Subject: small underwater vehicle with a gripper

Hello,

We inspect quay walls, moorings and water intakes, in the sea and in lakes. Arranging a diver takes days. We need a small battery-powered underwater vehicle on a tether that sends live video and brings up samples. We would take ten a year.

It must work at 100 m, sealed to IP68 at that depth. In salt and fresh water it should float level and rise slowly if power fails. It must push 120 N ahead and 150 N up or down, move sideways without turning, and pitch and roll to look under ledges. A charge should last an hour of slow inspection. The pilot must see ahead, upward and into the gripper, in the dark.

The gripper must take objects up to 60 mm across and 1 kg in water, pinch a 25 mm handle with 97 N at the tips, and keep hold without power.

Two people hand it over a boat's rail, so 20 kg at most. Its locker is 850 x 650 x 400 mm. We also lift it by the tether, which can snatch to 500 N. Our tether is 9 mm over the jacket, with a 5 mm core that holds the strength member and one data pair, and no power. It must not bend tighter than 25 mm radius.

We supply two instruments. The sonar is 77 mm across, 80 mm high and 510 g, with four M3 threads on a 25 mm square in its base; it looks out around its top. The echo sounder is 48 mm across, 34 mm high and 135 g, with four through holes on a 24 mm square, and looks down.

The crew must be able to change a propeller on deck with hand tools, and charge without opening the battery's compartment.

A small subsea workshop will build it. It can't pay for moulds, and its printer takes 380 mm.

Regards,
Survey manager

## Design

**What sets the design**

At 100 m the sea presses with 1 MPa. The other load cases are 120 N ahead, 150 N vertically, 500 N on the tether, and 1 kg held far ahead of the hull. Ten a year without moulds means printed, turned, milled and cut pieces.

**1. Keep the pressure in one tube and flood the rest**

A watertight outer hull would have flat flanks. A 100 mm square panel of 3 mm nylon sees about 0.3 x 1 x (100/3)² = 330 MPa, far beyond nylon. So the shell floods, and one 6061 tube, 140 outside, 132 inside and 360 long, stays dry. Lamps and gripper have small dry housings of their own. Even as an endless tube it buckles only at 2E/(1-ν²) x (4/136)³ = 3.9 MPa.

The rear cap is 8 mm thick inside its seal. As a plain disc it sees 1.24 x (55/8)² = 59 MPa. Its twenty fitting holes raise that, so it needs a pressure test.

**2. Eight fixed thrusters**

Four stand level at 45° to the keel and four upright. At 50 N each they give 4 x 50 x cos 45° = 141 N ahead and 200 N vertically. Six, with two upright, would give only 100 N vertically and could not control both pitch and roll.

The four upright ones sit 108 mm fore and aft of midship, so they pitch with 4 x 50 x 0.108 = 21.6 N·m. A 1 kg sample at the jaw tips needs 9.8 x 0.45 = 4.4 N·m.

Each motor gives 0.5 N·m at 3,300 rpm, or 173 W. An open propeller of this annulus ideally needs 136 W for 50 N. The motor runs flooded in plastic sleeves, so there is no shaft seal to wear.

**3. A propeller that comes off in place**

If the tail cone were one with the duct, the thruster would have to come off its bracket. So the cone is separate, with its struts' feet in notches of the duct. Two screws free it and two more free the propeller. All four take a 2 mm key.

**4. A frame that takes the main loads**

Two aluminium cradles clamp the tube and carry two 12 x 20 rails and a keel bar. Four printed brackets, each with two thrusters, bolt to the rails through slots in the shell. One screw a bracket can't hold it against turning, so two more tie it to the shell, which takes that part of the load.

The tether's strength member is cast in a sleeve on a 6 mm aluminium yoke between the rails. The rubber boot bends against a bell mouth of 20 mm radius. With half the boot's 14.5 mm added, the tether's axis keeps 27 mm, up to 42° off the sleeve's axis.

The shell is 514 long and the printer takes 380, so it is bonded from front and rear pieces. Upper and lower halves are screwed. Their spigots and screws lie in slots, because prints stray in length.

**5. Trim in two waters**

PVC foam in the shell's upper half gives lift. I estimate 16.4 litres displaced and 0.3 kg to spare in the sea, which means 16.4 x 1.025 - 0.3 = 16.5 kg.

Fresh water takes away 0.41 kg of lift. Four steel discs, 0.086 kg each in water, come off their studs and give back 0.34 kg.

The sonar sits to starboard and the echo sounder to port, both 178 mm out. In water they weigh about 185 g and 75 g. A steel block under the port wing and an aluminium one of the same shape to starboard balance the difference.

**6. Seeing ahead and into the jaws**

A flat window would cut off a tilting view. The camera turns about the centre of an acrylic dome, from 30° up to 60° down. The jaws lie 45° to 64° below it, so the field of view covers the rest. The servo is rated at 0.15 N·m; 50 g held 20 mm off its axis needs 0.01. Four lamps of about 9 W stand out to the sides and below. The lower two are turned 25° inward, to the jaws.

**7. A gripper that locks itself**

Driving the jaws at their pivots would take 2 x 97 N x 92 mm = 17.8 N·m, against the gearmotor's 0.55. A Tr8x2 screw pulls a 14 mm stainless rod instead, and a pin on the rod slides in slanted slots in the jaws' tails. Its lead angle is 5.2°, so it holds without power while thread friction stays above about 0.09.

I count on 600 N at the rod. Without friction that gives 200 N at the tips when shut, 124 N at a 25 mm gap and 68 N wide open. With friction I estimate 145, 100 and 58 N. One jaw's tail lies between the rod's tongues and the other's two tails outside them, so the jaws' forces don't twist the rod.

**8. Power, heat and leads**

The 14.8 V, 18 Ah pack lies low in the tube. It gives 90 A, but eight thrusters at 50 N would want about 8 x 16 = 128 A. The flight controller therefore holds the sum to 90 A, or an estimated 37 N each with all eight running.

An aluminium tray carries the boards and speed controllers. Its skirts lead the heat through gap pads to the tube's wall.

Every outside lead unplugs at the rear cap. Plugs are keyed by kind, so none fits a socket with other volts or pins. Screwed cleats keep the leads away from the blades.

**9. Opening and charging**

Screws near the tube's front end would lie under the shell. A 2 mm nylon cord, half in the tube and half in the nose flange, locks the nose instead, and one hole in the shell reaches it. If the 0.6 bar relief valve just holds, the nose is pushed out with 0.06 x 13,900 = 834 N, which shears the cord at about 1 MPa. Drawn under pressure, it would let the nose fly at the crew: the vent plug must come out first, and a short strap must stop the nose once its seals are clear but its spigot is still in the tube. The strap must bear that jerk, and unhook once the air is out, or the battery can't be reached. The seals are clear about 12 mm out, and by then the air has given the nose 834 x 0.012 = 10 J. A strap that stretches 5 mm would feel 2 x 10 / 0.005 = 4,000 N, and what it can hook on to has still to be worked out. Charging goes through a capped socket in the rear cap, reached through a hole under the tail.

**Making**

- Shell, brackets, ducts, cones, propellers and small holders: sintered PA12. Brass inserts take the machine screws that end in them.
- Tube, flanges, cap, lamp bodies and gripper housing: turned 6061. Seal faces are cut in one chucking where pieces must run true.
- Cradles, clamp and jaws: milled 6061. Rails and keel: sawn bar, then drilled; the keel is also pocketed from below.
- Tray and yoke: laser-cut and bent 5052.
- Dome: turned and polished acrylic. Floats: routed foam.
- Bought: motors, speed controllers, computer, modem, battery, servo, gearmotor, lead screw, plugs and sensors.

**Assembly**

1. Build thrusters, lamps and gripper. Fit thrusters, lamps and instruments to the brackets.
2. Build the rear flange with cap, tray and boards. Push it into the tube and lock it with three screws.
3. Clamp on the cradles; add rails, yoke, floats and upper shell.
4. Bolt on the brackets, plug in their leads and anchor the tether.
5. Close the lower shell; add keel and gripper.
6. Slide in the battery, plug in the nose, push it home, thread the cord and hook on the strap.
7. Fit propellers and tail cones, then trim with the discs.

**Check against the brief**

- 100 m and IP68: to be tested. The cap's holes are the weak place.
- Floats level in both waters, rises without power: to be tested. The margin is only 0.2 to 0.3 kg, so this holds with empty jaws. With a 1 kg sample it is missed: the vehicle sinks nose down and must be hauled up by the tether. Lift for the sample would drive the empty vehicle up nose first, so I ask the buyer: will hauling do?
- 120 N ahead, 150 N vertically: 141 and 200 N worked out, to be tested. Two of the four level thrusters run in reverse when it goes ahead, and all four upright ones when it climbs.
- Sideways, pitch and roll: met; each has thrusters for it. The level ones push equally far fore and aft of midship. The upright ones pitch with 21.6 N·m and roll with 4 x 50 x 0.165 = 33, against a righting moment of at most 16.5 x 9.8 x 0.018 = 2.9.
- One hour: to be tested. The pack allows 18 A on average. Lamps take 2.4 A and electronics and sonar about 1 A.
- View: met by the angles, 30° up to 60° down; how bright the jaws are in the dark is to be tested. A flat window sends no light into water beyond 49° off the lamp's axis. From lamps that all point straight ahead, the jaw tips would lie 53° off the nearest axis and get only scattered light. Turned 25° inward, the lower lamps have them 32° off, at some cost in light ahead. The dome, which stands ahead of their windows, begins 51° off and stays dark.
- 60 mm objects: met only as drawn. The tips open to 70 mm, but the tooth on one of them leaves 61 mm clear, and a shoe that stops 0.1 mm early in its slot takes 1 mm of that. The tooth must be shorter or the slots longer.
- 1 kg: to be tested. Wide open, 58 N a side needs a friction of 0.085.
- 97 N at 25 mm: to be tested; the estimate is 100 N. The jaws' tails are the most stressed, at an estimated 156 to 180 MPa against a yield of 240.
- Hold without power: to be tested with the screw greased.
- 20 kg: 16.5 kg estimated, to be weighed.
- Locker: met, 750 x 568 x 358 mm in 850 x 650 x 400.
- 500 N on the tether: to be proof-loaded. Beside the sleeve's hole the yoke has 17.5 mm of its 38 mm width left. A pull 34° off the sleeve's axis, some 80 mm above the yoke, also tilts it with 500 x sin 34° x 0.08 = 22 N·m. The stress there must be worked out first, and the yoke made thicker if it would yield.
- 25 mm bend: missed in two places. Hanging by the tether, which pulls 34° off the sleeve's axis, it keeps 27 mm. Beyond 42° it bends round the bell's 2 mm lip, and inside the shell the bare core turns at about 18 mm. The bell must be carried further round, for pulls from every side, and at 25 mm radius: past the boot's end, 20 mm would leave the tether's axis only 20 + 9/2 = 24.5 mm. The core must be laid in bends of 25 mm or more, and the room for both is still to be found.
- Both instruments: mounting met, on pads with their own hole patterns. The echo sounder looks down freely. The sonar leans 15° ahead, so the middle of its beam passes over the shell; what the shell shades of the rest is to be tested.
- Propeller change and charging: met, with four screws and one key, and through the capped socket.
- 380 mm printer: met. The rear shell pieces are 365 mm long and 414 wide, but lie corner to corner, which takes about 325 mm.
- Live video: a two-wire Ethernet modem sends it over the one data pair; its rate through the full tether is to be tested.
- Salt water: open. Frame, flanges, rear cap and the gripper's clamp and cap are drawn in bare aluminium with stainless screws, and would pit; they must be anodised.

**Open points**

The model that follows still lacks the nose's strap, the larger bell and the core's new run: no release without them, since people open the nose and lift by the tether. The yoke's stress, the jaws' tooth or slots and the anodising are open too.

design.py (build123d, millimetres) builds the pieces and their assembly, and ends with product, the parts list, where each made piece names the folder of its shop programs. Its other words: bodies: what moves as one, the first standing still; joins: how the copies of a body hold; joints: a tree, each at 0 in the pose drawn; loose: taken away before the rest moves; stops: copies that meet at the end of a range; loops: pins that close a linkage; couples: gears, screws, belts and cables; cables: drawn only; order: each copy with the way it comes from, and how far; show: about six seconds of the product at work; yearly: how many are made in a year; spec: the ratings, loads, sizes and flows of such a product; drives: what moves each axis; tools: tool points with their payload; balances: it walks, flies, swims or balances; unit: two parts of one bought reducer or screw. Part 1 of 5:

FILE: design.py
"""Tethered observation ROV: eight thrusters, a tilting camera, four lamps, two sonars and a gripper."""

import math
from bisect import bisect
from collections import namedtuple
from functools import cache

from build123d import *


# The hull's frame: x to port, y aft from 2 ahead of the dome's ring, z up from the tube's axis.
AXIS_HEIGHT = 225
UP, DOWN, PORT, STARBOARD, AFT, AHEAD = (0, 0, 1), (0, 0, -1), (1, 0, 0), (-1, 0, 0), (0, 1, 0), (0, -1, 0)
SIDES = (1, -1)
ON_BASE, ON_TOP = (Align.CENTER, Align.CENTER, Align.MIN), (Align.CENTER, Align.CENTER, Align.MAX)

# A turned piece: its outside and inside as (diameter, z) from the +z end, a third number being the radius
# of the arc that ends there; grooves as (diameter, low z, high z); threads as (diameter, pitch, low z, high z).
Turned = namedtuple("Turned", "outside inside grooves reliefs threads taps", defaults=((), (), (), (), ()))

# Screws: head diameter and height, and clearance hole.
CAP_HEAD = {2.5: (4.5, 2.5), 3: (5.5, 3), 4: (7, 4), 5: (8.5, 5), 6: (10, 6)}
BUTTON_HEAD = {2.5: (4.7, 1.4), 3: (5.7, 1.65), 4: (7.6, 2.2), 5: (9.5, 2.75)}
CLEARANCE = {2.5: 2.9, 3: 3.4, 4: 4.5, 5: 5.5, 6: 6.6}
SHOULDER_SCREW = {4: (6, 3, 3, 4), 5: (8, 4, 4, 5)}  # by its shoulder: the head's diameter and height, the thread's size and length
TAPPING_D, TAPPING_PILOT, TAPPING_CLEAR, TAPPING_SINK = 2.9, 2.3, 3.2, 6.2

# ---- Thrusters: z along the shaft toward the tail cone, x toward the mounting pad
DUCT_R, DUCT_BORE_R, DUCT_HALF = 48.5, 39, 22
HUB_R, TAIL_FROM, TAIL_TIP, NOSE_TIP = 20, 8.2, 48, -66
STRUT_ANGLE, STRUT_FOOT, STRUT_FLOOR = 45, 9, 9  # the tail cone's struts end in feet, which lie in notches of the duct
TAIL_SCREW_R, TAIL_SEAT = 44.2, 15  # two screws free the cone and two more the propeller, with the thruster in its place
PAD_FLAT, PAD_SQUARE, PAD_MIDDLE, PAD_SEAT = 46.5, 19, 4.5, 52.2  # four M3 on the 19 mm square of 100 mm thrusters
PAD_HOLES = [(a * PAD_SQUARE / 2, PAD_MIDDLE + b * PAD_SQUARE / 2) for a in SIDES for b in SIDES]
ARM_Z, ARM_END, ARM_SEAT, ARM_BOSS_D, ARM_THICK = -16, 42, 44, 7, 4
BASE_FACE, BASE_WEB, BASE_RIM, STEM_END = -29, -25, -17, -1
STATOR_D, STATOR_FROM, STATOR_TO, STATOR_TEETH = 28, -15, -3, 9
STEM_D, SLEEVE_D, SHAFT_D = 10, 7, 5
STEM_FOOT, STEM_COLLAR, STEM_SEAT, STEM_BOND = 9, 12, -19, 0.2  # the turned stem is bonded in the sintered base, so the stator's seat runs true to the sleeves
MOTOR_STEM = Turned(
    [(STEM_D - 1, STEM_END), (STEM_D, STEM_END - 0.5), (STEM_D, STATOR_FROM), (STEM_COLLAR, STATOR_FROM), (STEM_COLLAR, STEM_SEAT), (STEM_FOOT, STEM_SEAT),
     (STEM_FOOT, BASE_FACE + 0.3), (STEM_FOOT - 0.6, BASE_FACE)],
    [(SLEEVE_D + 0.7, STEM_END), (SLEEVE_D, STEM_END - 0.2), (SLEEVE_D, BASE_FACE + 0.2), (SLEEVE_D + 0.7, BASE_FACE)])
CAN_D, CAN_FROM, CAN_TO, CAN_END, MAGNETS = 35, -16, 4.2, 4, 12
PROPELLER_END, PROPELLER_SCREW_R, BLADES, BLADE_TIP_R, BLADE_Z = 7.2, 9.5, 3, 38, -3.5
BLADE_PITCH, BLADE_SECTIONS = 105, [(19, 23, 2.8), (29, 23, 2.2), (39, 16, 1.6)]  # radius, chord, thickness: 50 N for 0.5 N m at 3300 rpm
VENT_R, ROTOR_VENT_D, BASE_VENT_D = 8, 4, 3  # air leaves nose cone and rotor by these, and water reaches sleeves and stator
NOSE_SCREW_R, NOSE_SEAT = 14, -35
LEAD_ANGLE, LEAD_Z, THRUSTER_LEAD = 25, -22, 5
COLLAR_TOP, COLLAR_D, COLLAR_WIDE = -30.2, 11, 5

# ---- Where the thrusters are
MIDSHIP = 272
RING_X, RING_REACH, RING_ANGLE = 178, 247, 45
GUARD_X, GUARD_REACH = 165, 108
RING_R, RING_BORE_R, RING_HALF = 55, DUCT_R + 0.2, 22
FRONT, REAR = -1, 1

# ---- Brackets
WEB_X, WING_X, GAP = 110, 207, 0.3
WEB_SCREW_REACH, WEB_SEAT, WEB_BOSS_D = 178, 118, 16  # the web's boss passes through a slot in the shell and stands on the rail
WEB_PLAY, LUG_PLAY = 1.5, 1  # each way in the screws' slots, for prints that stray by 0.3%
LAMP_LEAD, SENSOR_LEAD = 3, 4
CLEAT_X, CLEAT_FACE, CLEAT_SIZE, CLEAT_SCREWS, CLEAT_SQUEEZE = 130, -29, (8, 38, 4), 30, 0.5  # a screwed bar under each web grips the leads
CLEAT_WAYS = {FRONT: {"outer": (86, LAMP_LEAD), "level": (91.5, THRUSTER_LEAD), "sonar": (97.5, SENSOR_LEAD), "lower": (102.5, LAMP_LEAD)},
              REAR: {"echo": (445, SENSOR_LEAD), "level": (452, THRUSTER_LEAD)}}  # each lead's y and diameter
CHANNEL_R, CHANNEL_Z, CHANNEL_ARC, CHANNEL_MOUTH = 51.9, -19, (50, 146), 14  # the outer lamp's lead lies sunk in the ring's face, under the intake
CLIP_R, CLIP_Z, CLIP_ANGLES, CLIP_SIZE = 52.6, -24.3, (-65, -25), (7.6, 6, 8)  # the sonar's lead is clipped over it
THROAT = 0.75  # of a lead's diameter, where it is pressed into channel or clip
LUG_Y, LUG_THICK, LUG_PAST, LUG_END_R = {FRONT: 226, REAR: 324}, 6, 13, {FRONT: 20, REAR: 15}
TAB_BOSS = {FRONT: 27, REAR: 14}  # from the tab into the shell
TAB_AT, TAB_LEAN, TAB_THICK, TAB_SEAT, TAB_WIDE = {FRONT: (118, 75, 38), REAR: (103, 457, 32)}, 35, 7, 4, 18
SONAR_PAD_Z, SONAR_LEAN, SONAR_PAD_D, SONAR_SQUARE = 65, 15, 58, 25
ECHO_PAD_Z, ECHO_PAD_D = -56, 42
ECHO_SQUARE, ECHO_SEAT = 24, 26  # its screws pass through it from below, round the transducer
SONAR_GLAND = (135, 14)  # angle and height
SONAR_GRIP, SONAR_THREAD, SONAR_ACCESS = 4, 8, 140  # under the screws' heads, in the sonar, and the driver's way through the ring's underside
OUTER_LAMP, LOWER_LAMP = (257, -58, 0), (177, 22, -77)  # the middles of the outer lamp's window and of the lower one's clamp
LAMP_TURN, LAMP_REACH = 25, 42  # the lower lamps are turned inward to the jaws, but not so far that they light the dome; from clamp to window
ARM_FRONT, ARM_BACK, SOCKET_R, SOCKET_SCREW_X, SOCKET_SLIT = -33, -15, 27, 22.7, 1.2
SADDLE_LONG, SOCKET_SEAT, ARM_BLEND_R = 20, 7, 14

# ---- Shell: y, half width of the body and of the wing, height, depth, fullness, half width and rise of the back's band
HULL_ROWS = [
    (31.5, 83, 83, 83, 83, 2.0, 14, 0.4), (45, 93, 94, 96, 98, 2.1, 20, 0.6), (65, 102, 103, 109, 113, 2.2, 27, 1.5),
    (100, 109, 116, 120, 126, 2.2, 35, 3), (140, 108, 146, 122, 131, 2.2, 41, 4), (180, 107, 196, 121, 132, 2.15, 43, 4),
    (220, 106, 216, 119, 131, 2.15, 43, 4), (272, 104, 218, 114, 128, 2.1, 42, 4), (325, 100, 216, 106, 120, 2.05, 39, 4),
    (365, 96, 196, 99, 111, 2, 35, 4), (405, 91, 146, 90, 100, 2, 30, 3.5), (450, 82, 115, 77, 85, 2, 24, 3),
    (490, 68, 95, 60, 66, 2, 18, 2), (520, 50, 68, 41, 44, 2, 12, 1), (538, 30, 38, 23, 24, 2, 7, 0.6), (545, 12, 14, 9, 9, 2, 3, 0.4),
]
WING_EDGE, WING_FALL = 27, 24  # the wing is full to this height, and fades into the body over this much
SHELL_WALL, SHELL_EDGE_R, WING_CORNER_R, ROOM_END = 3, 7, 9, 535
SPLIT_Z = -22  # where the upper and lower halves meet, under the wing's edge
SEAM_Y = 180  # the printer takes 380 mm: the halves are bonded from two, and painted over
PRINT_TURN = 45  # the rear shells lie corner to corner in the printer
SEAM_RIB, PEG_D, SEAM_PEGS = 5, 7, [(72, 86), (72, -95)]
WELL_D, COLUMN_D, WELL_GRIP = 14, 19, 9
HALF_SCREWS = [(83, 49), (160, 279), (32, 505)]  # from the upper half into the lower
HALF_SPIGOT_D, HALF_SPIGOT_HIGH = 9, 2  # round each of those screws
HALF_SLOT_WAYS = (AFT, PORT, AFT)  # spigots and screws lie in slots: the wings' place the lower half along the hull, the others across it
HALF_SLOT_ROOM, SHELL_PLAY = 0.8, 0.6  # a slot is so much wider than its spigot or screw (ISO 273 coarse), and drawn out so far each way
HALF_FLOOR = SPLIT_Z - HALF_SPIGOT_HIGH
HALF_SEAT = HALF_FLOOR + WELL_GRIP
RAIL_SCREW_Y, RAIL_GRIP = (137, 211, 356), 8  # from the upper half into the rails
RAIL_SCREW_HOLES = (5, 6, 6)  # the front pair places the shell, 1.5 behind the nose's flange; the others float under their washers
FRAME_PLAY = 1.5  # round all else of the frame that passes through the shell
SWITCH_AT, SWITCH_BOSS, SWITCH_THREAD, KNOB_LOW = (0, 333, 109), 8, 16, 6
TETHER_AT, TETHER_LEAN, TETHER_BOSS, SLEEVE_BODY_D = (0, 478, 64), 29, 7, 33
FLOOD_X, FLOOD_Y, FLOOD_SLOT = 62, range(200, 400, 24), (22, 6)
LEAD_NOTCHES, NOTCH_DEEP = [((107, 98), (22, 28)), ((112, 189), (22, 9)), ((112, 405), (22, 12)), ((106, 446), (24, 22))], 12  # middle and size in plan
GRIPPER_LEAD_HOLE, PLUG_PASS = (-28, 236, -128), 18  # the lead goes through with its plug on
BLEED_AT, BLEED_D = [(20, 140), (20, 195)], 3  # air leaves by the back and water by the belly
CORD_HOLE_D = 12  # in the belly, for the grip of the nose's locking cord
HAND_HOLE, HAND_HOLE_Y = (92, 88), 448  # under the tail: it drains the shell, and a hand reaches vent, charging socket and plugs
WEIGHT_AT, WEIGHT_SIZE, WEIGHT_SCREWS = (148, 264, -46), (24, 84, 16), 60
WEIGHT_RIBS, WEIGHT_GROOVE, WEIGHT_SEAT = 7, (4, 8), 8
BALLAST_D, BALLAST_THICK, BALLAST_SEAT, BALLAST_STUD = 40, 10, -96, 35  # discs on studs, two to a stud at most
BALLAST_AT, BALLAST_WELL, BALLAST_WALL = [(40, 148), (40, 272)], 43, 2.5  # in four wells beside the keel, open below
# It displaces 16.4 litres, floats level with 0.3 kg to spare, and is buoyed 18 above its centre of mass. For fresh water the four discs come out.

# ---- Frame
RAIL_X, RAIL_WIDE, RAIL_HIGH, RAIL_HALF = 96, 12, 20, 183
CRADLE_Y, CRADLE_THICK, CRADLE_RIM = (158, 312), 12, 7
CRADLE_SLIT, CRADLE_BOLT_X, CRADLE_LUG, CRADLE_EAR = 1, 81, 20, 22  # the lugs' and ears' faces, from the tube's axis
CRADLE_CORNER_R, FOOT_ROOT, FOOT_WIDE = 3.2, 36, 18  # the foot passes through the belly and stands on the keel
FLAT_DEEP, FLAT_WIDE = 1.2, CRADLE_THICK + 0.2  # each lower cradle keys into a flat under the tube, against sliding and rolling
YOKE_THICK, YOKE_BEND_R, YOKE_WIDE, YOKE_SEAT, YOKE_TOP, YOKE_SLOPE = 6, 7, 38, -10, 28, 34  # the tether's anchor, in the sleeve's frame
YOKE_HALF, YOKE_BOLT_Y, ANCHOR_THREAD = RAIL_X - RAIL_WIDE / 2, (412, 436), 20
YOKE_SIDE = [(YOKE_WIDE / 2, 0), (YOKE_WIDE / 2, -74), (-22, -97), (-36, -97), (-36, -78), (-YOKE_WIDE / 2, -66), (-YOKE_WIDE / 2, 0)]

# ---- Floats: closed-cell subsea PVC foam of 200 kg/m3, good for 190 m
FLOAT_THICK, FLOAT_HALF, FLOAT_FOOT = 40, RAIL_X - COLUMN_D / 2 - 1, -20
BACK_FLOAT_Y, BACK_FLOAT_SIDE, BACK_FLOAT_R = (91, 131, 206, 246, 286), 60, 102
TAIL_FLOAT_Y, TAIL_FLOAT_TOP, TAIL_FLOAT_SIDE = (339, 379), (18, 86), 50  # the knob's lead runs between them
WING_FLOAT = (104, 197, 234, 316)  # x from and to, y from and to
STERN_FLOAT = [(76, 493), (58, 513), (32, 527)]  # its port corners in plan
SHOULDER_FLOAT_Y, SHOULDER_FLOAT = (255, 295), [(88, FLOAT_THICK / 2), (149, FLOAT_THICK / 2), (149, 37), (116, 51), (88, 67)]

# ---- Keel bar
KEEL_TOP, KEEL_WIDE, KEEL_HIGH, KEEL_FROM, KEEL_TO = -138, 30, 20, 16, 326
KEEL_SINK, KEEL_SINK_D = 7, {5: 10, 6: 11}
KEEL_POCKETS, KEEL_POCKET, KEEL_BLEED_D = [(64, 146), (170, 300)], (20, 14), 4  # from and to, width and depth: they lighten it from below
KEEL_EDGE_R = 1.5

# ---- Pressure housing
TUBE_D, TUBE_BORE, SEAL_BORE, TUBE_FROM, TUBE_LONG = 140, 132, 133, 34, 360  # a wall of 4 buckles at 40 bar, and the vehicle dives to 10
TUBE_TO = TUBE_FROM + TUBE_LONG
COLLAR, SPIGOT, FLANGE_BORE, LIP_BORE, LIP = 12, 26, 110, 88, 5
FRONT_FACE, REAR_FACE = TUBE_FROM - COLLAR, TUBE_TO + COLLAR
LOCK_IN, LOCK_ANGLES = 5, (90, 210, 330)  # three screws keep the rear flange
MOUTH_BORE, MOUTH_LONG = SEAL_BORE + 2, 9  # the O-rings pass holes and groove untouched
LOCK_D = MOUTH_BORE - 0.2
LOCK_CORD, CORD_IN, CORD_ARC, CORD_TAIL, CORD_SLOT = 2, 6, 340, 62, 3  # a nylon cord, half in the tube and half in the flange, keeps the nose all round
CORD_R, CORD_GROOVE = (LOCK_D + MOUTH_BORE) / 4, LOCK_CORD + 0.2
GUIDE_D, GUIDE_BORE, GUIDE_REACH, GUIDE_SADDLE = 7, 2.6, 44, (-30, 10, 10, 3)  # a funnel on the tube leads the cord from the shell's hole into the groove; its saddle's x from and to, width and wall
PRY_ANGLES, PRY_WIDE, PRY_FLOOR, PRY_CORNER_R, PRY_R = (120, 300), 14, -5, 4.5, LOCK_D / 2 + 0.3  # slots in the flange's back: two blades lever the nose off the tube's end
KEY_D, KEY_IN, KEY_DEEP, KEY_NOTCH = 2.5, 2, 4, 3  # a pin in a notch of the tube's mouth keeps the camera level
CORD, GROOVE_DEEP, GROOVE_WIDE = 3, 2.4, 4  # O-rings squeezed by a fifth
SEAL_GROOVES = [(SEAL_BORE - 2 * GROOVE_DEEP, -COLLAR - z - GROOVE_WIDE, -COLLAR - z) for z in (12, 18.5)]
DOME_SEAL_D, CAP_SEAL_D = 120, 113
FLANGE_D, FLANGE_THICK, DOME_SCREWS, DOME_SCREW_R = 168, 8, 9, 74.5
DOME_R, DOME_WALL, DOME_CENTRE, DOME_RIM_D, DOME_RIM = 61, 4.5, 18, 138, 9.5
DOME_RING_FACE = 20
CAP_THICK, CAP_PILOT, CAP_SCREWS, CAP_SCREW_R = 6, 2, 6, 65
GLAND_HOLE = 10.2  # for M10 x 1.5 bulkhead fittings
GLAND_HEAD, GLAND_STEM, GLAND_HEX = 18, 16, 6
SOCKET_NOSE, PLUG_SLEEVE, PLUG_LONG = 14, 19, 34  # sealed sockets and their screwed plugs, from the rear cap's face
PLUG_HEX, BLANK_LONG = 13, 56  # a slotted box spanner, 19 across, turns the sleeves; the charging cap's grip stands clear behind the plugs
PLATE_SCREW_R, PLATE_SCREW_ANGLES = 59.5, (20, 90, 160)
SPIGOT_OUTSIDE = [(LOCK_D, -COLLAR), (LOCK_D, 0.5 - COLLAR - MOUTH_LONG), (SEAL_BORE - 0.1, -1 - COLLAR - MOUTH_LONG), (SEAL_BORE - 0.1, 2 - COLLAR - SPIGOT), (SEAL_BORE - 1.5, -COLLAR - SPIGOT)]
SPIGOT_END = -COLLAR - SPIGOT
TUBE_MOUTH = [(MOUTH_BORE + 1, 0), (MOUTH_BORE, 1), (MOUTH_BORE, MOUTH_LONG), (SEAL_BORE, MOUTH_LONG + 3), (SEAL_BORE, SPIGOT + 1), (TUBE_BORE, SPIGOT + 3)]
TUBE = Turned([(TUBE_D - 1, TUBE_LONG), (TUBE_D, TUBE_LONG - 0.5), (TUBE_D, 0.5), (TUBE_D - 1, 0)], [(d, TUBE_LONG - z) for d, z in TUBE_MOUTH] + TUBE_MOUTH[::-1],
              reliefs=[(MOUTH_BORE + LOCK_CORD, TUBE_LONG - CORD_IN - CORD_GROOVE / 2, TUBE_LONG - CORD_IN + CORD_GROOVE / 2)])
FRONT_FLANGE = Turned(
    [(FLANGE_D - 1, 0), (FLANGE_D, -0.5), (FLANGE_D, 0.5 - FLANGE_THICK), (FLANGE_D - 1, -FLANGE_THICK), (TUBE_D, -FLANGE_THICK), (TUBE_D, -COLLAR), *SPIGOT_OUTSIDE],
    [(LIP_BORE, 0), (LIP_BORE, -LIP), (FLANGE_BORE, -LIP), (FLANGE_BORE, -11), (FLANGE_BORE + 11, -17), (FLANGE_BORE + 11, SPIGOT_END)],
    [(LOCK_D - LOCK_CORD, -COLLAR - CORD_IN - CORD_GROOVE / 2, -COLLAR - CORD_IN + CORD_GROOVE / 2), *SEAL_GROOVES])
REAR_FLANGE = Turned(
    [(TUBE_D - 1, 0), (TUBE_D, -0.5), (TUBE_D, -COLLAR), *SPIGOT_OUTSIDE],
    [(FLANGE_BORE + 1, 0), (FLANGE_BORE, -0.5), (FLANGE_BORE, SPIGOT_END + 0.5), (FLANGE_BORE + 1, SPIGOT_END)], SEAL_GROOVES)
REAR_CAP = Turned([(TUBE_D - 1, CAP_THICK), (TUBE_D, CAP_THICK - 0.5), (TUBE_D, 0), (FLANGE_BORE - 0.2, 0), (FLANGE_BORE - 0.2, 0.5 - CAP_PILOT), (FLANGE_BORE - 1.2, -CAP_PILOT)])
DOME = Turned(
    [(0, DOME_CENTRE + DOME_R), (2 * DOME_R, DOME_CENTRE, DOME_R), (2 * DOME_R, DOME_RIM), (DOME_RIM_D, DOME_RIM), (DOME_RIM_D, 0)],
    [(0, DOME_CENTRE + DOME_R - DOME_WALL), (2 * (DOME_R - DOME_WALL), DOME_CENTRE, DOME_R - DOME_WALL), (2 * (DOME_R - DOME_WALL), 0)])
DOME_RING = Turned(
    [(159, DOME_RING_FACE), (FLANGE_D, 8, 18), (FLANGE_D, 0.2)],
    [(2 * DOME_R + 3, DOME_RING_FACE), (2 * DOME_R + 0.6, DOME_RING_FACE - 1.2), (2 * DOME_R + 0.6, DOME_RIM + 0.6), (2 * DOME_R + 1.8, DOME_RIM), (DOME_RIM_D + 0.4, DOME_RIM), (DOME_RIM_D + 0.4, 0.2)])
GLAND_OUTER, GLAND_INNER, GLAND_STEP = 45, 22, 360 / 13

# ---- Camera: in the hull's frame, about the dome's centre
TILT_Y, TILT_UP, TILT_DOWN = FRONT_FACE - DOME_CENTRE, 30, 60  # the jaws lie 45 to 64 degrees below it
CAMERA_RING_D, CAMERA_RING_THICK, CAMERA_RING_SCREW_R, CAMERA_RING_ANGLES = 105, 10, 48.3, (90, 210, 330)
MOUNT_THICK, CHIN_WINDOW = 4, (38, 28, -12)  # the width, height and middle of the window that the chin swings into
CAMERA_SIZE, CAMERA_HOLES, CAMERA_BACK, CHEEK_X, CHEEK = 32, 28, 1.6, 16.5, 4
SERVO_X, SERVO_CASE, SERVO_TAB_X, SERVO_SCREW_Y, SPLINE_D = 21, (20, 23, 12), 26, (-8.5, 19.5), 4.8
SPLINE_SEAT, HORN_HUB, HORN_ARM, HORN_THICK = SPLINE_D + 0.3, 7, (7, 3.6), 1.8  # the servo's horn is bonded in a pocket of the cheek
TILT_ARM, TILT_PIVOT_D, TILT_SHOULDER = 7, 4, 8  # the far pivot is a shoulder screw in the cradle

# ---- Electronics, in the hull's frame
# The tray is the heat sink: its four skirts lie on the tube's wall through gap pads, and its arch is screwed to the rear flange.
# At 90 A the speed controllers (27 W) stand 27 K over the sea, and the power board (16 W) 35 K.
TRAY_THICK, TRAY_BEND_R, TRAY_HALF, TRAY_TOP, TRAY_FROM, TRAY_TO = 3, 3, 57, 6.5, 66, 359
TRAY_LOW = TRAY_TOP - TRAY_THICK
TRAY_WINDOWS = [((0, 141), (80, 42)), ((29, 202), (34, 60)), ((-29, 202), (34, 60)), ((0, 308), (36, 84))]  # middle and size
ARCH_Y, ARCH_R, ARCH_WIDE, ARCH_ROOT = REAR_FACE + SPIGOT_END, 63.5, 10, 353
SKIRT_Y, SKIRT_LONG, SKIRT_WIDE, SKIRT_LEAN, SKIRT_GAP = (122, 310), 80, 16, 7, 1.6
WALL_PAD, BOARD_PAD, BOARD_PAD_Y = (78, 14, 2), (80, 28, 7), 92  # the board's lies under its switch, shunt, converter and battery socket
NOSE_SOCKET, NOSE_PLUG, NOSE_SOCKET_Z = (24, 7), (21, 4.6, 8), -0.2  # camera and servo unplug at the front bulkhead, 34 inside the tube's mouth
BATTERY_SIZE, BATTERY_Y, BATTERY_TOP, BATTERY_CORNER_R = (76, 186, 39), 165, -12.5, 8
BATTERY_PLAY, BATTERY_STRAP = 2, (20, 16, 1)  # room at its sides and above for a pack that swells, and the strap that draws it out through the nose
PAD_SIZE, PAD_FITTED, WINDOW_PAD = (60, 15, 6), 4.2, (20, 10, 3)  # foam on both gates takes up the pack's length, and foam in the bulkheads its play
BULKHEAD_THICK, BULKHEAD_REACH, BULKHEAD_SCREW_X, LIMBER_D = 12, BATTERY_SIZE[1] / 2 + PAD_FITTED, 28, 7
BULKHEAD_SCREWS = [(side * BULKHEAD_SCREW_X, BATTERY_Y + end * (BULKHEAD_REACH - BULKHEAD_THICK / 2)) for end in (FRONT, REAR) for side in SIDES]
GATE_SCREW_X, GATE_Z, GATE_WIDE, GATE_THICK = 48, -24, 16, 5
PROBE_SIZE, PROBE_AT = (12, 5, 3), (10, -61)  # leak probes at the tube's floor, front and rear
VOLTS, POST, BOARD_THICK = 14.8, 6, 1.6
BOARD_LOW = TRAY_TOP + POST
BOARD_TOP = BOARD_LOW + BOARD_THICK
COMPUTER_AT, COMPUTER_HOLES = (29, 217.5), [(x, y) for x in (-39, 19) for y in (-24.5, 24.5)]  # the 58 x 49 holes of an 85 x 56 computer, its ports aft
HEADER, HEADER_BASE, HEADER_PINS, HAT_POST = (-10, 24.5, 51, 5), 2.5, (49, 3.2, 6), 11  # its 2 x 20 header gives the flight controller's socket 5 V and data
LEAD_PLUG = 25  # Ethernet and USB plugs stand out so far
MODEM_AT, MODEM_HOLES = (-29, 212), [(x, y) for x in (-24, 24) for y in (-28, 28)]
POWER_Y, POWER_SIZE, POWER_HOLES = 124, (104, 96), [(x, y) for x in (-48, 48) for y in (-43, 43)]  # in front, where a hand reaches the fuses
ESC_Y, ESC_X, ESC_SIZE = 331, (48, 29, -29, -48), (17, 32, 5)  # above and below the tray, beside the rear skirts
# Sockets on the power board, from its middle
OUTLET_PITCH, OUTLET_Y = 9, 11.5
OUTLET_X = [OUTLET_PITCH * (k - 3.5) for k in range(8)]
BATTERY_SOCKET_X, BATTERY_POLES = 33, 10.9  # an XT90, its mouth at the front edge
THERMISTOR_SOCKET = (-40.3, -43)
MODEM_SOCKET, SWITCH_SOCKET, SIGNAL_SOCKET, LOGIC_SOCKET, CHARGE_SOCKET = ((x, 42) for x in (-32, -20, 3, 20, 33))
LAMP_SOCKETS, GRIPPER_SOCKET, SONAR_SOCKETS = [(x, 32) for x in (36, 24, -24, -36)], (0, 32), [(-12, 32), (12, 32)]

# ---- Lamps: z along the beam, from the bezel's face
LAMP_D, LAMP_LONG, LAMP_THREAD, LAMP_ROOM = 37, 82, 34, 21
WINDOW_D, WINDOW_FRONT, WINDOW_THICK = 31.6, -2, 5
WINDOW_BACK, LAMP_SEAT, LAMP_BORE, LED_BOARD_D = WINDOW_FRONT - WINDOW_THICK, -20, 25, 24.6
LAMP_SEAL_D, LAMP_GROOVE_WIDE, LAMP_GROOVE_DEEP = 27, 2, 1.15  # the sea presses the ring against the groove's inner wall, and the window on the land inside it
LED_SOCKET = (0, -6)  # on the back of the board
BEZEL_BACK, REFLECTOR_FRONT = -16.4, WINDOW_BACK - 0.8  # both leave room, so that the window always seats on the body
LAMP_BODY = Turned(
    [(LAMP_THREAD - 1.4, WINDOW_BACK), (LAMP_THREAD, WINDOW_BACK - 0.7), (LAMP_THREAD, -17.2), (LAMP_D - 0.6, -17.2), (LAMP_D, -17.5), (LAMP_D, 3 - LAMP_LONG),
     (LAMP_D - 6, -LAMP_LONG, 3), (11, -LAMP_LONG), (9, -LAMP_LONG - 5)],
    [(LAMP_BORE, WINDOW_BACK), (LAMP_BORE, LAMP_SEAT), (LAMP_ROOM, LAMP_SEAT), (LAMP_ROOM, 6 - LAMP_LONG), (3.3, 6 - LAMP_LONG),
     (3.3, 2 - LAMP_LONG), (6.5, 2 - LAMP_LONG), (6.5, -LAMP_LONG - 5)],  # the lead is potted in this well, and the sea presses the plug home
    [(LAMP_THREAD - 1.5, -17.2, -15.2)], threads=[(LAMP_THREAD, 1, -15.2, WINDOW_BACK)])
LAMP_BEZEL = Turned(
    [(LAMP_D - 3, 0), (LAMP_D, -1.5), (LAMP_D, BEZEL_BACK + 0.3), (LAMP_D - 0.6, BEZEL_BACK)],
    [(30, 0), (28, -1), (28, WINDOW_FRONT), (WINDOW_D + 0.4, WINDOW_FRONT), (WINDOW_D + 0.4, -4.8), (LAMP_THREAD, -4.8), (LAMP_THREAD, BEZEL_BACK)],
    [(LAMP_D - 0.8, z - 1, z) for z in (-3.5, -7, -10.5, -14)], [(LAMP_THREAD + 0.3, -6.8, -4.8)], taps=[(LAMP_THREAD, 1, BEZEL_BACK, -6.8)])
REFLECTOR = Turned([(LAMP_BORE - 0.2, REFLECTOR_FRONT), (LAMP_BORE - 0.2, LAMP_SEAT + BOARD_THICK + 0.4), (LAMP_BORE - 1, LAMP_SEAT + BOARD_THICK)], [(23, REFLECTOR_FRONT), (18, LAMP_SEAT + BOARD_THICK)])

# ---- Gripper: z ahead from the jaws' pivots, y up
GRIPPER_AT, GRIPPER_D = (0, -85, -183), 36
PIVOT_X, PIVOT_D, PIVOT_LONG, JAW_HIGH, JAW_BOSS_R, JAW_TIP = 10, 5, 20, 18, 6.5, 92
FORK, FORK_ROOT, BUSH_LONG, PIN_D = JAW_HIGH + 0.4, -40, 10, 5
PIVOT_SEAT, PIVOT_SINK_D = PIVOT_LONG - FORK / 2, 8.5
OVERTRAVEL = 1.5  # left to the rod when the tips meet: the jaws take the stall, and the nut never jams
PIN_SHUT, STROKE, JAW_SWING, JAW_POSE, JAW_HOLLOW = -26, 13.5, 22, 14, (13, 50)  # 70 between the tips when open
# The starboard jaw's one tail lies between the rod's two tongues and the port jaw's two tails outside them, so that nothing twists the rod.
MIDDLE_TAIL, OUTER_TAIL, TONGUE_ROOT = 6.4, 3.2, -45.5
CLEVIS_IN, CLEVIS_OUT = MIDDLE_TAIL + 0.4, JAW_HIGH - 2 * OUTER_TAIL - 0.4
SHOE, SHOE_R, TAIL_WALLS, TAIL_R = (8, 11), 3, (3.5, 4, 4), 6  # a shoe on the pin slides in each tail, whose walls are: inboard, outboard, end
TAIL_HEEL = (21, -14)  # the outboard wall widens to this corner, beside the slot's front end
PRONG_GAP, PRONG_FROM, TOOTH_PAST, TAPER_FROM, TAPER_ANGLE = 4, 46, 5, 52, 4
TOOTH_HIGH = PRONG_GAP - 0.4
HEAD_SHOULDER, HEAD_END, BARREL_END, GRIPPER_END = -46, -99, -206, -210
BARREL_THREAD, BARREL_SEAL, ROD_D, STUB_D = 33, 31, 14, 26
BUSH_SEAT = FORK_ROOT - BUSH_LONG
BUSH_FREE = (ROD_D + 2.08, ROD_D + 0.12)  # outside and bore of the loose bush; pressing it in closes the bore to a running fit
ROD_SEALS = [(ROD_D + 3.2, BUSH_SEAT - far - 2.7, BUSH_SEAT - far) for far in (1.5, 6.2)]  # two O-rings stay in the head and run on the stainless rod
THRUST_D, THRUST_WIDE, INNER_LAND, OUTER_LAND = 22, 7, 11, 19  # a 608 bearing, and the shoulders of its two rings
THRUST_SEAT, KEEPER_THICK = HEAD_END + THRUST_WIDE, 1.5
DOWEL_Z, CAP_DOWEL_Z, DOWEL_SUNK, DOWEL_HOLE = -84, BARREL_END + 5, 3.3, 5.6  # the heads of two M3 screws peg the motor mount, and two more the cap
SCREW_D, SCREW_LEAD, SCREW_COLLAR, SCREW_TIP = 8, 2, -90, -60.5
NUT_D, NUT_FLANGE, NUT_LONG = 11, 1.5, 10  # M11 x 1 outside, set in the rod with threadlocker
ROD_END = SCREW_COLLAR + OVERTRAVEL + 0.5 + NUT_FLANGE
NUT_TAPPED, NUT_DRILLED = ROD_END + NUT_LONG + 2, ROD_END + NUT_LONG + 4
MOTOR_FACE, MOTOR_LONG, MOTOR_SCREW_R, MOUNT_WALL, MOUNT_D = -122.5, 54, 8.5, 3, 29.6
COUPLING_D, COUPLING_PIN_Z, COUPLING_FLOOR, SET_SCREW_Z, COUPLING_END = 14, -104, -109, -113.5, -116.5
MOTOR_BOSS, MOTOR_TAG_R, MOTOR_TAG, TAG_HOLE = 2, 10, (0.6, 2, 5), 2.5  # the driver lies on the motor's rear boss, and the tags pass through it
DRIVER_Z, DRIVER_D, DRIVER_SOCKET = MOTOR_FACE - MOTOR_LONG - MOTOR_BOSS, 28, (0, -8)
CLAMP_Y, CLAMP_LONG, CLAMP_SCREW_X, CLAMP_SLIT, PINCH_X, PINCH_SEAT = 48, 25, 8, 1.5, -24.5, -8  # two M5 at 16, as on 36 mm grippers
CLAMP_TOP = KEEL_TOP - KEEL_HIGH - GRIPPER_AT[2]
CLAMP_OUTLINE = [(KEEL_WIDE / 2, CLAMP_TOP), (23, 11), (23, -11), (11, -23), (-17, -23), (-31, -9), (-31, 9), (-KEEL_WIDE / 2, CLAMP_TOP)]


def barrel_plug(shoulder, way, threaded):
    """The sealed spigot in either end of the gripper's barrel: outline, grooves, thread. The cap's is pushed in, and doesn't wind up its lead."""
    def z(far):
        return shoulder + way * far
    d, seal = BARREL_THREAD if threaded else BARREL_THREAD - 0.1, (BARREL_SEAL - 3.1, *sorted((z(13), z(15.6))))
    outline = [(d, z(0)), (d, z(8.5)), (BARREL_SEAL - 0.08, z(9.5)), (BARREL_SEAL - 0.08, z(17.2)), (BARREL_SEAL - 1, z(18))]
    return outline, [(d - 1.5, *sorted((z(0), z(2))))] * threaded + [seal], [(d, 1, *sorted((z(2), z(9))))] * threaded


def barrel_mouth(end, way, threaded):
    """The bore at either end of the barrel: outline, relief, thread."""
    def z(far):
        return end + way * far
    lead_in = [(BARREL_THREAD, z(0))] if threaded else [(BARREL_THREAD + 0.6, z(0)), (BARREL_THREAD, z(0.3))]
    outline = [*lead_in, (BARREL_THREAD, z(11)), (BARREL_SEAL + 0.8, z(11)), (BARREL_SEAL, z(12)), (BARREL_SEAL, z(19)), (GRIPPER_D - 6, z(20))]
    return outline, [(BARREL_THREAD + 0.3, *sorted((z(9), z(11))))] * threaded, [(BARREL_THREAD, 1, *sorted((z(0), z(9))))] * threaded


HEAD_PLUG, CAP_PLUG = barrel_plug(HEAD_SHOULDER, -1, True), barrel_plug(BARREL_END, 1, False)
FRONT_MOUTH, REAR_MOUTH = barrel_mouth(HEAD_SHOULDER, -1, True), barrel_mouth(BARREL_END, 1, False)
GRIPPER_HEAD = Turned(
    [(GRIPPER_D - 5, 8), (GRIPPER_D, 5.5), (GRIPPER_D, HEAD_SHOULDER + 0.4), (GRIPPER_D - 0.8, HEAD_SHOULDER), *HEAD_PLUG[0],
     (STUB_D - 0.05, HEAD_SHOULDER - 18), (STUB_D - 0.05, HEAD_END + 0.5), (STUB_D - 1, HEAD_END)],
    [(ROD_D + 2, 8), (ROD_D + 2, BUSH_SEAT), (ROD_D + 0.4, BUSH_SEAT), (ROD_D + 0.4, BUSH_SEAT - 2), (ROD_D, BUSH_SEAT - 3), (ROD_D, THRUST_SEAT + 4), (ROD_D + 1.6, THRUST_SEAT + 1),
     (OUTER_LAND, THRUST_SEAT + 1), (OUTER_LAND, THRUST_SEAT), (THRUST_D, THRUST_SEAT), (THRUST_D, HEAD_END + 0.3), (THRUST_D + 0.6, HEAD_END)],
    HEAD_PLUG[1], ROD_SEALS, HEAD_PLUG[2])
BARREL = Turned(
    [(GRIPPER_D - 0.8, HEAD_SHOULDER), (GRIPPER_D, HEAD_SHOULDER - 0.4), (GRIPPER_D, BARREL_END + 0.4), (GRIPPER_D - 0.8, BARREL_END)],
    FRONT_MOUTH[0] + REAR_MOUTH[0][::-1], reliefs=FRONT_MOUTH[1], taps=FRONT_MOUTH[2])
BARREL_CAP = Turned(
    [*CAP_PLUG[0][::-1], (GRIPPER_D, BARREL_END), (GRIPPER_D, GRIPPER_END + 1), (GRIPPER_D - 2, GRIPPER_END)],
    [(24, BARREL_END + 18), (24, GRIPPER_END + 12), (10, GRIPPER_END + 12), (10, GRIPPER_END)], CAP_PLUG[1], taps=[(10, 1.5, GRIPPER_END, GRIPPER_END + 12)])
ROD = Turned(
    [(ROD_D - 4, PIN_SHUT + 4.5), (ROD_D - 0.06, PIN_SHUT + 2.5), (ROD_D - 0.06, ROD_END + 1.5), (ROD_D - 1, ROD_END)],
    [(0, SCREW_TIP + 5), (SCREW_D + 0.5, SCREW_TIP + 2.5), (SCREW_D + 0.5, NUT_DRILLED), (NUT_D - 1, NUT_DRILLED), (NUT_D - 1, NUT_TAPPED), (NUT_D, NUT_TAPPED), (NUT_D, ROD_END)],
    taps=[(NUT_D, 1, ROD_END, NUT_TAPPED)])
COUPLING = Turned(
    [(INNER_LAND, HEAD_END), (INNER_LAND, HEAD_END - 1), (COUPLING_D, HEAD_END - 2), (COUPLING_D, COUPLING_END + 0.5), (COUPLING_D - 1, COUPLING_END)],
    [(SCREW_D, HEAD_END), (SCREW_D, COUPLING_FLOOR), (4, COUPLING_FLOOR), (4, COUPLING_END)])
MOUNT_FRONT, MOUNT_FLOOR = DOWEL_Z + 6, MOTOR_FACE + MOUNT_WALL
MOTOR_MOUNT = Turned(
    [(MOUNT_D - 0.6, MOUNT_FRONT), (MOUNT_D, MOUNT_FRONT - 0.3), (MOUNT_D, MOTOR_FACE + 0.5), (MOUNT_D - 1, MOTOR_FACE)],
    [(STUB_D + 0.6, MOUNT_FRONT), (STUB_D, MOUNT_FRONT - 0.3), (STUB_D, HEAD_END - KEEPER_THICK), (23.5, HEAD_END - KEEPER_THICK), (23.5, MOUNT_FLOOR), (7.1, MOUNT_FLOOR), (7.1, MOTOR_FACE)])

# ---- The stone, about the gripper's axis: height, middle, share of its width, half length
STONE_SECTION = [(1, 0), (0.55, 0.85), (-0.5, 0.9), (-1, 0), (-0.6, -0.9), (0.45, -1)]
STONE_ROWS = [(-42, -8, 0.15, 4), (-26, -6, 0.45, 11), (-4, 0, 1, 18), (14, 0, 1, 21), (34, 8, 0.85, 18), (50, 14, 0.5, 10)]

# ---- Tether
TETHER_D, TETHER_CORE = 9, 5
STEM_TIP, POCKET_FLOOR = YOKE_SEAT - YOKE_THICK - 12, 8  # the strength member is cast in the stem's pocket and pulls on its floor
SLEEVE_TOP, BOOT_D, BOOT_TIP, BOOT_TOP = 71, 14.5, 11.5, 87
BOOT_FLOOR, BELL_R, BELL_LIP = 40, 20, 2
BOOT_SEAT, BELL_D = BOOT_D + 0.1, SLEEVE_BODY_D - 2 * BELL_LIP - 1
BELL_TURN = math.acos((BOOT_SEAT / 2 + BELL_R - BELL_D / 2) / (BELL_R - BELL_LIP))
BELL = [(BELL_D, SLEEVE_TOP), (BELL_D - 2 * BELL_LIP * math.cos(BELL_TURN), SLEEVE_TOP - BELL_LIP * (1 - math.sin(BELL_TURN)), -BELL_LIP),
        (BOOT_SEAT, SLEEVE_TOP - BELL_LIP - (BELL_R - BELL_LIP) * math.sin(BELL_TURN), -BELL_R)]
TETHER_SLEEVE = Turned(
    [(SLEEVE_BODY_D - 2 * BELL_LIP, SLEEVE_TOP), (SLEEVE_BODY_D, SLEEVE_TOP - BELL_LIP, BELL_LIP), (SLEEVE_BODY_D, YOKE_SEAT), (ANCHOR_THREAD, YOKE_SEAT), (ANCHOR_THREAD, STEM_TIP + 1),
     (ANCHOR_THREAD - 2, STEM_TIP)],
    [*BELL, (BOOT_SEAT, BOOT_FLOOR), (TETHER_D + 0.5, BOOT_FLOOR), (TETHER_D + 0.5, 20), (TETHER_CORE + 1, 19), (TETHER_CORE + 1, POCKET_FLOOR), (11, POCKET_FLOOR), (11, STEM_TIP)],
    [(ANCHOR_THREAD - 2.3, YOKE_SEAT - 3, YOKE_SEAT)], threads=[(ANCHOR_THREAD, 1.5, STEM_TIP, YOKE_SEAT - 3)])


# ======================================================================== Places

def frame(at, way=UP, across=None):
    """A place whose z points along way, and whose x along across."""
    return Location(Plane(origin=tuple(at), x_dir=across, z_dir=way))


def polar(radius, angle):
    return radius * math.cos(math.radians(angle)), radius * math.sin(math.radians(angle))


def square(side):
    return [(a * side / 2, b * side / 2) for a in SIDES for b in SIDES]


def ring_frame(end, side=1):
    """A level thruster: the tail points inward and away from midship, the pad inward and toward it."""
    c, s = polar(1, RING_ANGLE)
    return frame((side * RING_X, MIDSHIP + end * RING_REACH, 0), (-side * s, end * c, 0), (-side * c, -end * s, 0))


def guard_frame(end, side=1):
    return frame((side * GUARD_X, MIDSHIP + end * GUARD_REACH, 0), UP, (-side, 0, 0))


def tab_frame(end, side=1):
    (x, y, z), (c, s) = TAB_AT[end], polar(1, TAB_LEAN)
    return frame((side * x, y, z), (side * c, 0, s), (-side * s, 0, c))


def lug_frame(end, side=1):
    return frame((side * WING_X, LUG_Y[end], 0), (side, 0, 0))


def web_frame(end, side=1):
    return frame((side * WEB_SEAT, MIDSHIP + end * WEB_SCREW_REACH, 0), (side, 0, 0))


def cleat_frame(end, side=1):
    return frame((side * CLEAT_X, MIDSHIP + end * WEB_SCREW_REACH, CLEAT_FACE), DOWN, PORT)


def cleat_screws(z):
    return [Pos(0, k * CLEAT_SCREWS / 2, z) for k in SIDES]


def tail_screws(z):
    return [Pos(*polar(k * TAIL_SCREW_R, STRUT_ANGLE), z) for k in SIDES]


def skirt_frame(y, side=1):
    """The middle of a skirt's outer face, looking at the tube's wall."""
    (x, z), (c, s) = polar(TUBE_BORE / 2 - SKIRT_GAP, -SKIRT_LEAN), polar(1, -SKIRT_LEAN)
    return frame((side * x, y, z), (side * c, 0, s), AFT)


def sonar_frame(side=1):
    c, s = polar(1, SONAR_LEAN)
    return frame((side * RING_X, MIDSHIP - RING_REACH, SONAR_PAD_Z), (0, -s, c), PORT)


def echo_frame():
    return frame((RING_X, MIDSHIP + RING_REACH, ECHO_PAD_Z), DOWN, Plane(ring_frame(REAR)).x_dir)

def tether_frame():
    c, s = polar(1, TETHER_LEAN)
    return frame(TETHER_AT, (0, s, c), PORT)


def saddle_frame(side=1):
    """The middle of a lower lamp's clamp; y points back along the lamp."""
    x, y, z = LOWER_LAMP
    return Pos(side * x, y, z) * Rot(0, 0, -side * LAMP_TURN)


def lamp_frames(side=1):
    """The middles of the outer and the lower lamp's windows, looking along their beams."""
    x, y, z = OUTER_LAMP
    return frame((side * x, y, z), AHEAD, PORT), saddle_frame(side) * frame((0, -LAMP_REACH, 0), AHEAD, PORT)


def radial(radius, angle, z):
    """A place on a cylinder about z, looking outward."""
    return frame((*polar(radius, angle), z), (*polar(1, angle), 0), UP)


def pad_screws(x):
    return [frame((x, y, z), PORT) for y, z in PAD_HOLES]


def in_jaw(x, z, angle):
    """Where a point of the gripper lies on the port jaw, when that stands open by angle."""
    c, s = polar(1, angle)
    return PIVOT_X + (x - PIVOT_X) * c - z * s, (x - PIVOT_X) * s + z * c


SLOT_SHUT, SLOT_OPEN = (0, PIN_SHUT), in_jaw(0, PIN_SHUT + STROKE, JAW_SWING)
SLOT_LONG = math.dist(SLOT_SHUT, SLOT_OPEN)
SLOT_ANGLE = math.degrees(math.atan2(SLOT_OPEN[0], SLOT_OPEN[1] - PIN_SHUT))  # to the rod, when shut
STONE_HALF, STONE_AHEAD = in_jaw(*JAW_HOLLOW, -JAW_POSE)


def rod_travel(angle):
    """How far the rod has left its shut place when the jaws stand open by angle."""
    (x0, z0), (x1, z1) = (in_jaw(x, z, -angle) for x, z in (SLOT_SHUT, SLOT_OPEN))
    return z0 + (z1 - z0) * x0 / (x0 - x1) - PIN_SHUT


# Sockets in the rear cap, as (x, z) of the hull
GLANDS = {
    **{("thruster", kind, end, side): polar(GLAND_OUTER, 90 - side * k * GLAND_STEP) for side in SIDES
       for kind, end, k in (("level", REAR, 2), ("upright", REAR, 3), ("level", FRONT, 4), ("upright", FRONT, 5))},
    "charge": polar(GLAND_OUTER, 90 - 6 * GLAND_STEP),
    **{("lamp", which, side): polar(GLAND_INNER, 90 - side * angle) for side in SIDES for which, angle in (("outer", 60), ("lower", 120))},
    "switch": polar(GLAND_OUTER, 90 - GLAND_STEP), "sonar": polar(GLAND_OUTER, 90 + GLAND_STEP), "tether": polar(GLAND_INNER, 90), "echo": (0, 0),
    ("thruster", "upright", FRONT, -1): polar(GLAND_INNER, 270), "gripper": polar(GLAND_OUTER, 90 + 5 * GLAND_STEP),  # plugged last, so over the hand hole
}
VENT_AT, DEPTH_SENSOR_AT = polar(GLAND_OUTER, 90 + 6 * GLAND_STEP), polar(GLAND_OUTER, 90)
CAP_HOLES = [(-x, z) for x, z in (*GLANDS.values(), VENT_AT, DEPTH_SENSOR_AT)]  # the cap's own x points to starboard
ROTOR_VENTS = [polar(VENT_R, 45 + 90 * k) for k in range(4)]
CAP_SCREW_AT = [polar(CAP_SCREW_R, 360 * k / CAP_SCREWS) for k in range(CAP_SCREWS)]
DOME_SCREW_AT = [polar(DOME_SCREW_R, 90 + 360 * k / DOME_SCREWS) for k in range(DOME_SCREWS)]
CAMERA_RING_AT = [polar(CAMERA_RING_SCREW_R, a) for a in CAMERA_RING_ANGLES]
PLATE_SCREW_AT = [polar(PLATE_SCREW_R, a) for a in PLATE_SCREW_ANGLES]
POST_AT = [(x0 + x, y0 + y) for (x0, y0), holes in ((COMPUTER_AT, [(-b, a) for a, b in COMPUTER_HOLES]), (MODEM_AT, MODEM_HOLES), ((0, POWER_Y), POWER_HOLES)) for x, y in holes]


# ======================================================================== Sketches and features that recur

def outline(points, plane=Plane.XY):
    """A closed sketch through points; a third number is the radius of the arc that ends there, positive clockwise."""
    with BuildSketch(plane) as sketch:
        with BuildLine():
            for a, b in zip(points, [*points[1:], points[0]]):
                if math.dist(a[:2], b[:2]) > 1e-6:
                    RadiusArc(a[:2], b[:2], b[2]) if len(b) > 2 else Line(a[:2], b[:2])
        make_face()
    return sketch.sketch


def half_section(piece):
    """The section of a turned piece on one side of its axis, grooves and reliefs included."""
    outside = [(d / 2, z, *r) for d, z, *r in piece.outside]
    inside = [(d / 2, z, *r) for d, z, *r in piece.inside] or [(0, outside[0][1]), (0, outside[-1][1])]
    if inside[-1][0] > 0 and inside[0][0] == 0 and outside[0][0] > 0:
        outside.insert(0, (0, outside[0][1]))
    back = [(*a[:2], *(-r for r in b[2:])) for a, b in zip(inside, [*inside[1:], ()])][::-1]
    with BuildSketch(Plane.XZ) as sketch:
        add(outline(outside + back))
        for grooves, way in ((piece.grooves, Align.MIN), (piece.reliefs, Align.MAX)):
            for d, low, high in grooves:
                with Locations((d / 2, low)):
                    Rectangle(5, high - low, align=(way, Align.MIN), mode=Mode.SUBTRACT)
    return sketch.sketch


def bore(places, d, deep, above=0.0):
    """Plain holes, deep below each place and above over it."""
    with Locations(*[Location(p) * Pos(0, 0, above) for p in places]):
        Cylinder(d / 2, deep + above, align=ON_TOP, mode=Mode.SUBTRACT)


def slotted(place, d, play, deep, above=0.0, mode=Mode.SUBTRACT):
    """A hole across the hull, drawn out along it by play each way."""
    x, y, z = place.position
    with BuildSketch(Plane.YZ.offset(x + above)) as slot:
        with Locations((y, z)):
            SlotCenterToCenter(2 * play, d)
    extrude(slot.sketch, -deep - above, mode=mode)


def long_holes(places, d, play, deep):
    """Holes deep below each place, drawn out along its x by play each way."""
    with BuildSketch(*[Plane(p) for p in places]) as slots:
        SlotCenterToCenter(2 * play, d)
    extrude(slots.sketch, -deep, mode=Mode.SUBTRACT)


def tapped(places, d, pitch, thread, drilled, above=0.0):
    """Blind tapped holes: the thread at its major diameter, the tap drill beyond it."""
    bore(places, d, thread, above)
    bore(places, d - pitch, drilled)


def insert_holes(places, d, long):
    """Holes for heat-set inserts, with room for the screw's tip."""
    bore(places, d + 1, long + 1.5)


def flat_places(points, z=0.0, way=UP):
    return [frame((x, y, z), way) for x, y in points]


# ======================================================================== Shell

def hull_row(y):
    """The hull's sizes at y, on curves through HULL_ROWS that never overshoot them."""
    rows, last = HULL_ROWS, len(HULL_ROWS) - 1
    rates = [[(v - u) / (b[0] - a[0]) for u, v in zip(a, b)] for a, b in zip(rows, rows[1:])]
    slopes = [rates[0], *([2 * p * q / (p + q) if p * q > 0 else 0 for p, q in zip(a, b)] for a, b in zip(rates, rates[1:])), rates[-1]]
    k = min(max(bisect([row[0] for row in rows], y) - 1, 0), last - 1)
    step = rows[k + 1][0] - rows[k][0]
    t = (y - rows[k][0]) / step
    return [(1 + 2 * t) * (1 - t) ** 2 * a + t * (1 - t) ** 2 * step * p + t * t * (3 - 2 * t) * b + t * t * (t - 1) * step * q
            for a, b, p, q in zip(rows[k], rows[k + 1], slopes[k], slopes[k + 1])][1:]


def flank_point(y, turn):
    """A point of the port flank: an oval body that flares into the wing near the axis' height."""
    body, wing, high, deep, full, _, _ = hull_row(y)
    z = (high if turn > 0 else -deep) * abs(math.sin(turn)) ** (2 / full)
    flare = (1 + math.exp((abs(z) - WING_EDGE) / 4)) ** (-4 / WING_FALL)
    return Vector((body + (wing - body) * flare) * math.cos(turn) ** (2 / full), y, z)


def hull_section(y, wall):
    """The port half of the section at y, wall inside the skin: flank, and the raised bands of back and belly."""
    body, _, high, deep, full, band, rise = hull_row(y)
    last, flank = math.acos((band / body) ** (full / 2)), []
    for turn in (last * k / 10 for k in range(-10, 11)):
        normal = (flank_point(y + 1, turn) - flank_point(y - 1, turn)).cross(flank_point(y, turn + 0.01) - flank_point(y, turn - 0.01)).normalized()
        across = Vector(normal.X, 0, normal.Z)
        flank.append(flank_point(y, turn) - across.normalized() * wall / max(across.length, 0.45))
    edges, crowns = [Edge.make_spline(flank, parameters=list(range(len(flank))))], []
    for foot, size, way in ((flank[-1], high, 1), (flank[0], deep, -1)):
        shoulder = foot + Vector(-0.8 * rise, 0, 1.2 * way * rise)
        crowns.append(Vector(0, y, shoulder.Z + 0.75 * way * (size - abs(flank_point(y, way * last).Z))))
        edges += [Edge.make_line(foot, shoulder), Edge.make_tangent_arc(crowns[-1], PORT, shoulder)]
    return Wire([*edges, Edge.make_line(*crowns)])


def scoops(inward):
    """In plan, all that lies outboard of the shell's side: the flats of the webs, the two scoops and the wing's edge."""
    with BuildSketch() as sketch:
        with Locations((WING_X - inward, MIDSHIP)):
            Rectangle(100, 700, align=(Align.MIN, Align.CENTER))
        for end, align in ((FRONT, Align.MAX), (REAR, Align.MIN)):
            with Locations((GUARD_X, MIDSHIP + end * GUARD_REACH)):
                Circle(RING_R + GAP + inward)
                with Locations((-RING_R - GAP - inward, 0)):
                    Rectangle(150, 350 - GUARD_REACH, align=(Align.MIN, align))
        fillet([v for v in sketch.vertices() if abs(v.X - WING_X + inward) < 0.01 and abs(v.Y - MIDSHIP) < GUARD_REACH], WING_CORNER_R - inward)
    return sketch.sketch


def hull_form(wall):
    """The port half of the hull as a solid: the skin, or with wall the room inside it."""
    first, last, count = (HULL_ROWS[0][0] - 1, ROOM_END, 27) if wall else (HULL_ROWS[0][0], HULL_ROWS[-1][0], 27)
    stations = [first + (last - first) * (0.55 * k / count + 0.225 * (1 - math.cos(math.pi * k / count))) for k in range(count + 1)]
    with BuildPart() as form:
        add(Solid.make_loft([hull_section(y, wall) for y in stations]))
        extrude(scoops(wall), 150, both=True, mode=Mode.SUBTRACT)
        fillet([e for e in form.edges() if (e @ 0.5).X > WEB_X - 1 - wall and e.geom_type != GeomType.LINE], SHELL_EDGE_R - wall)
    return form.part
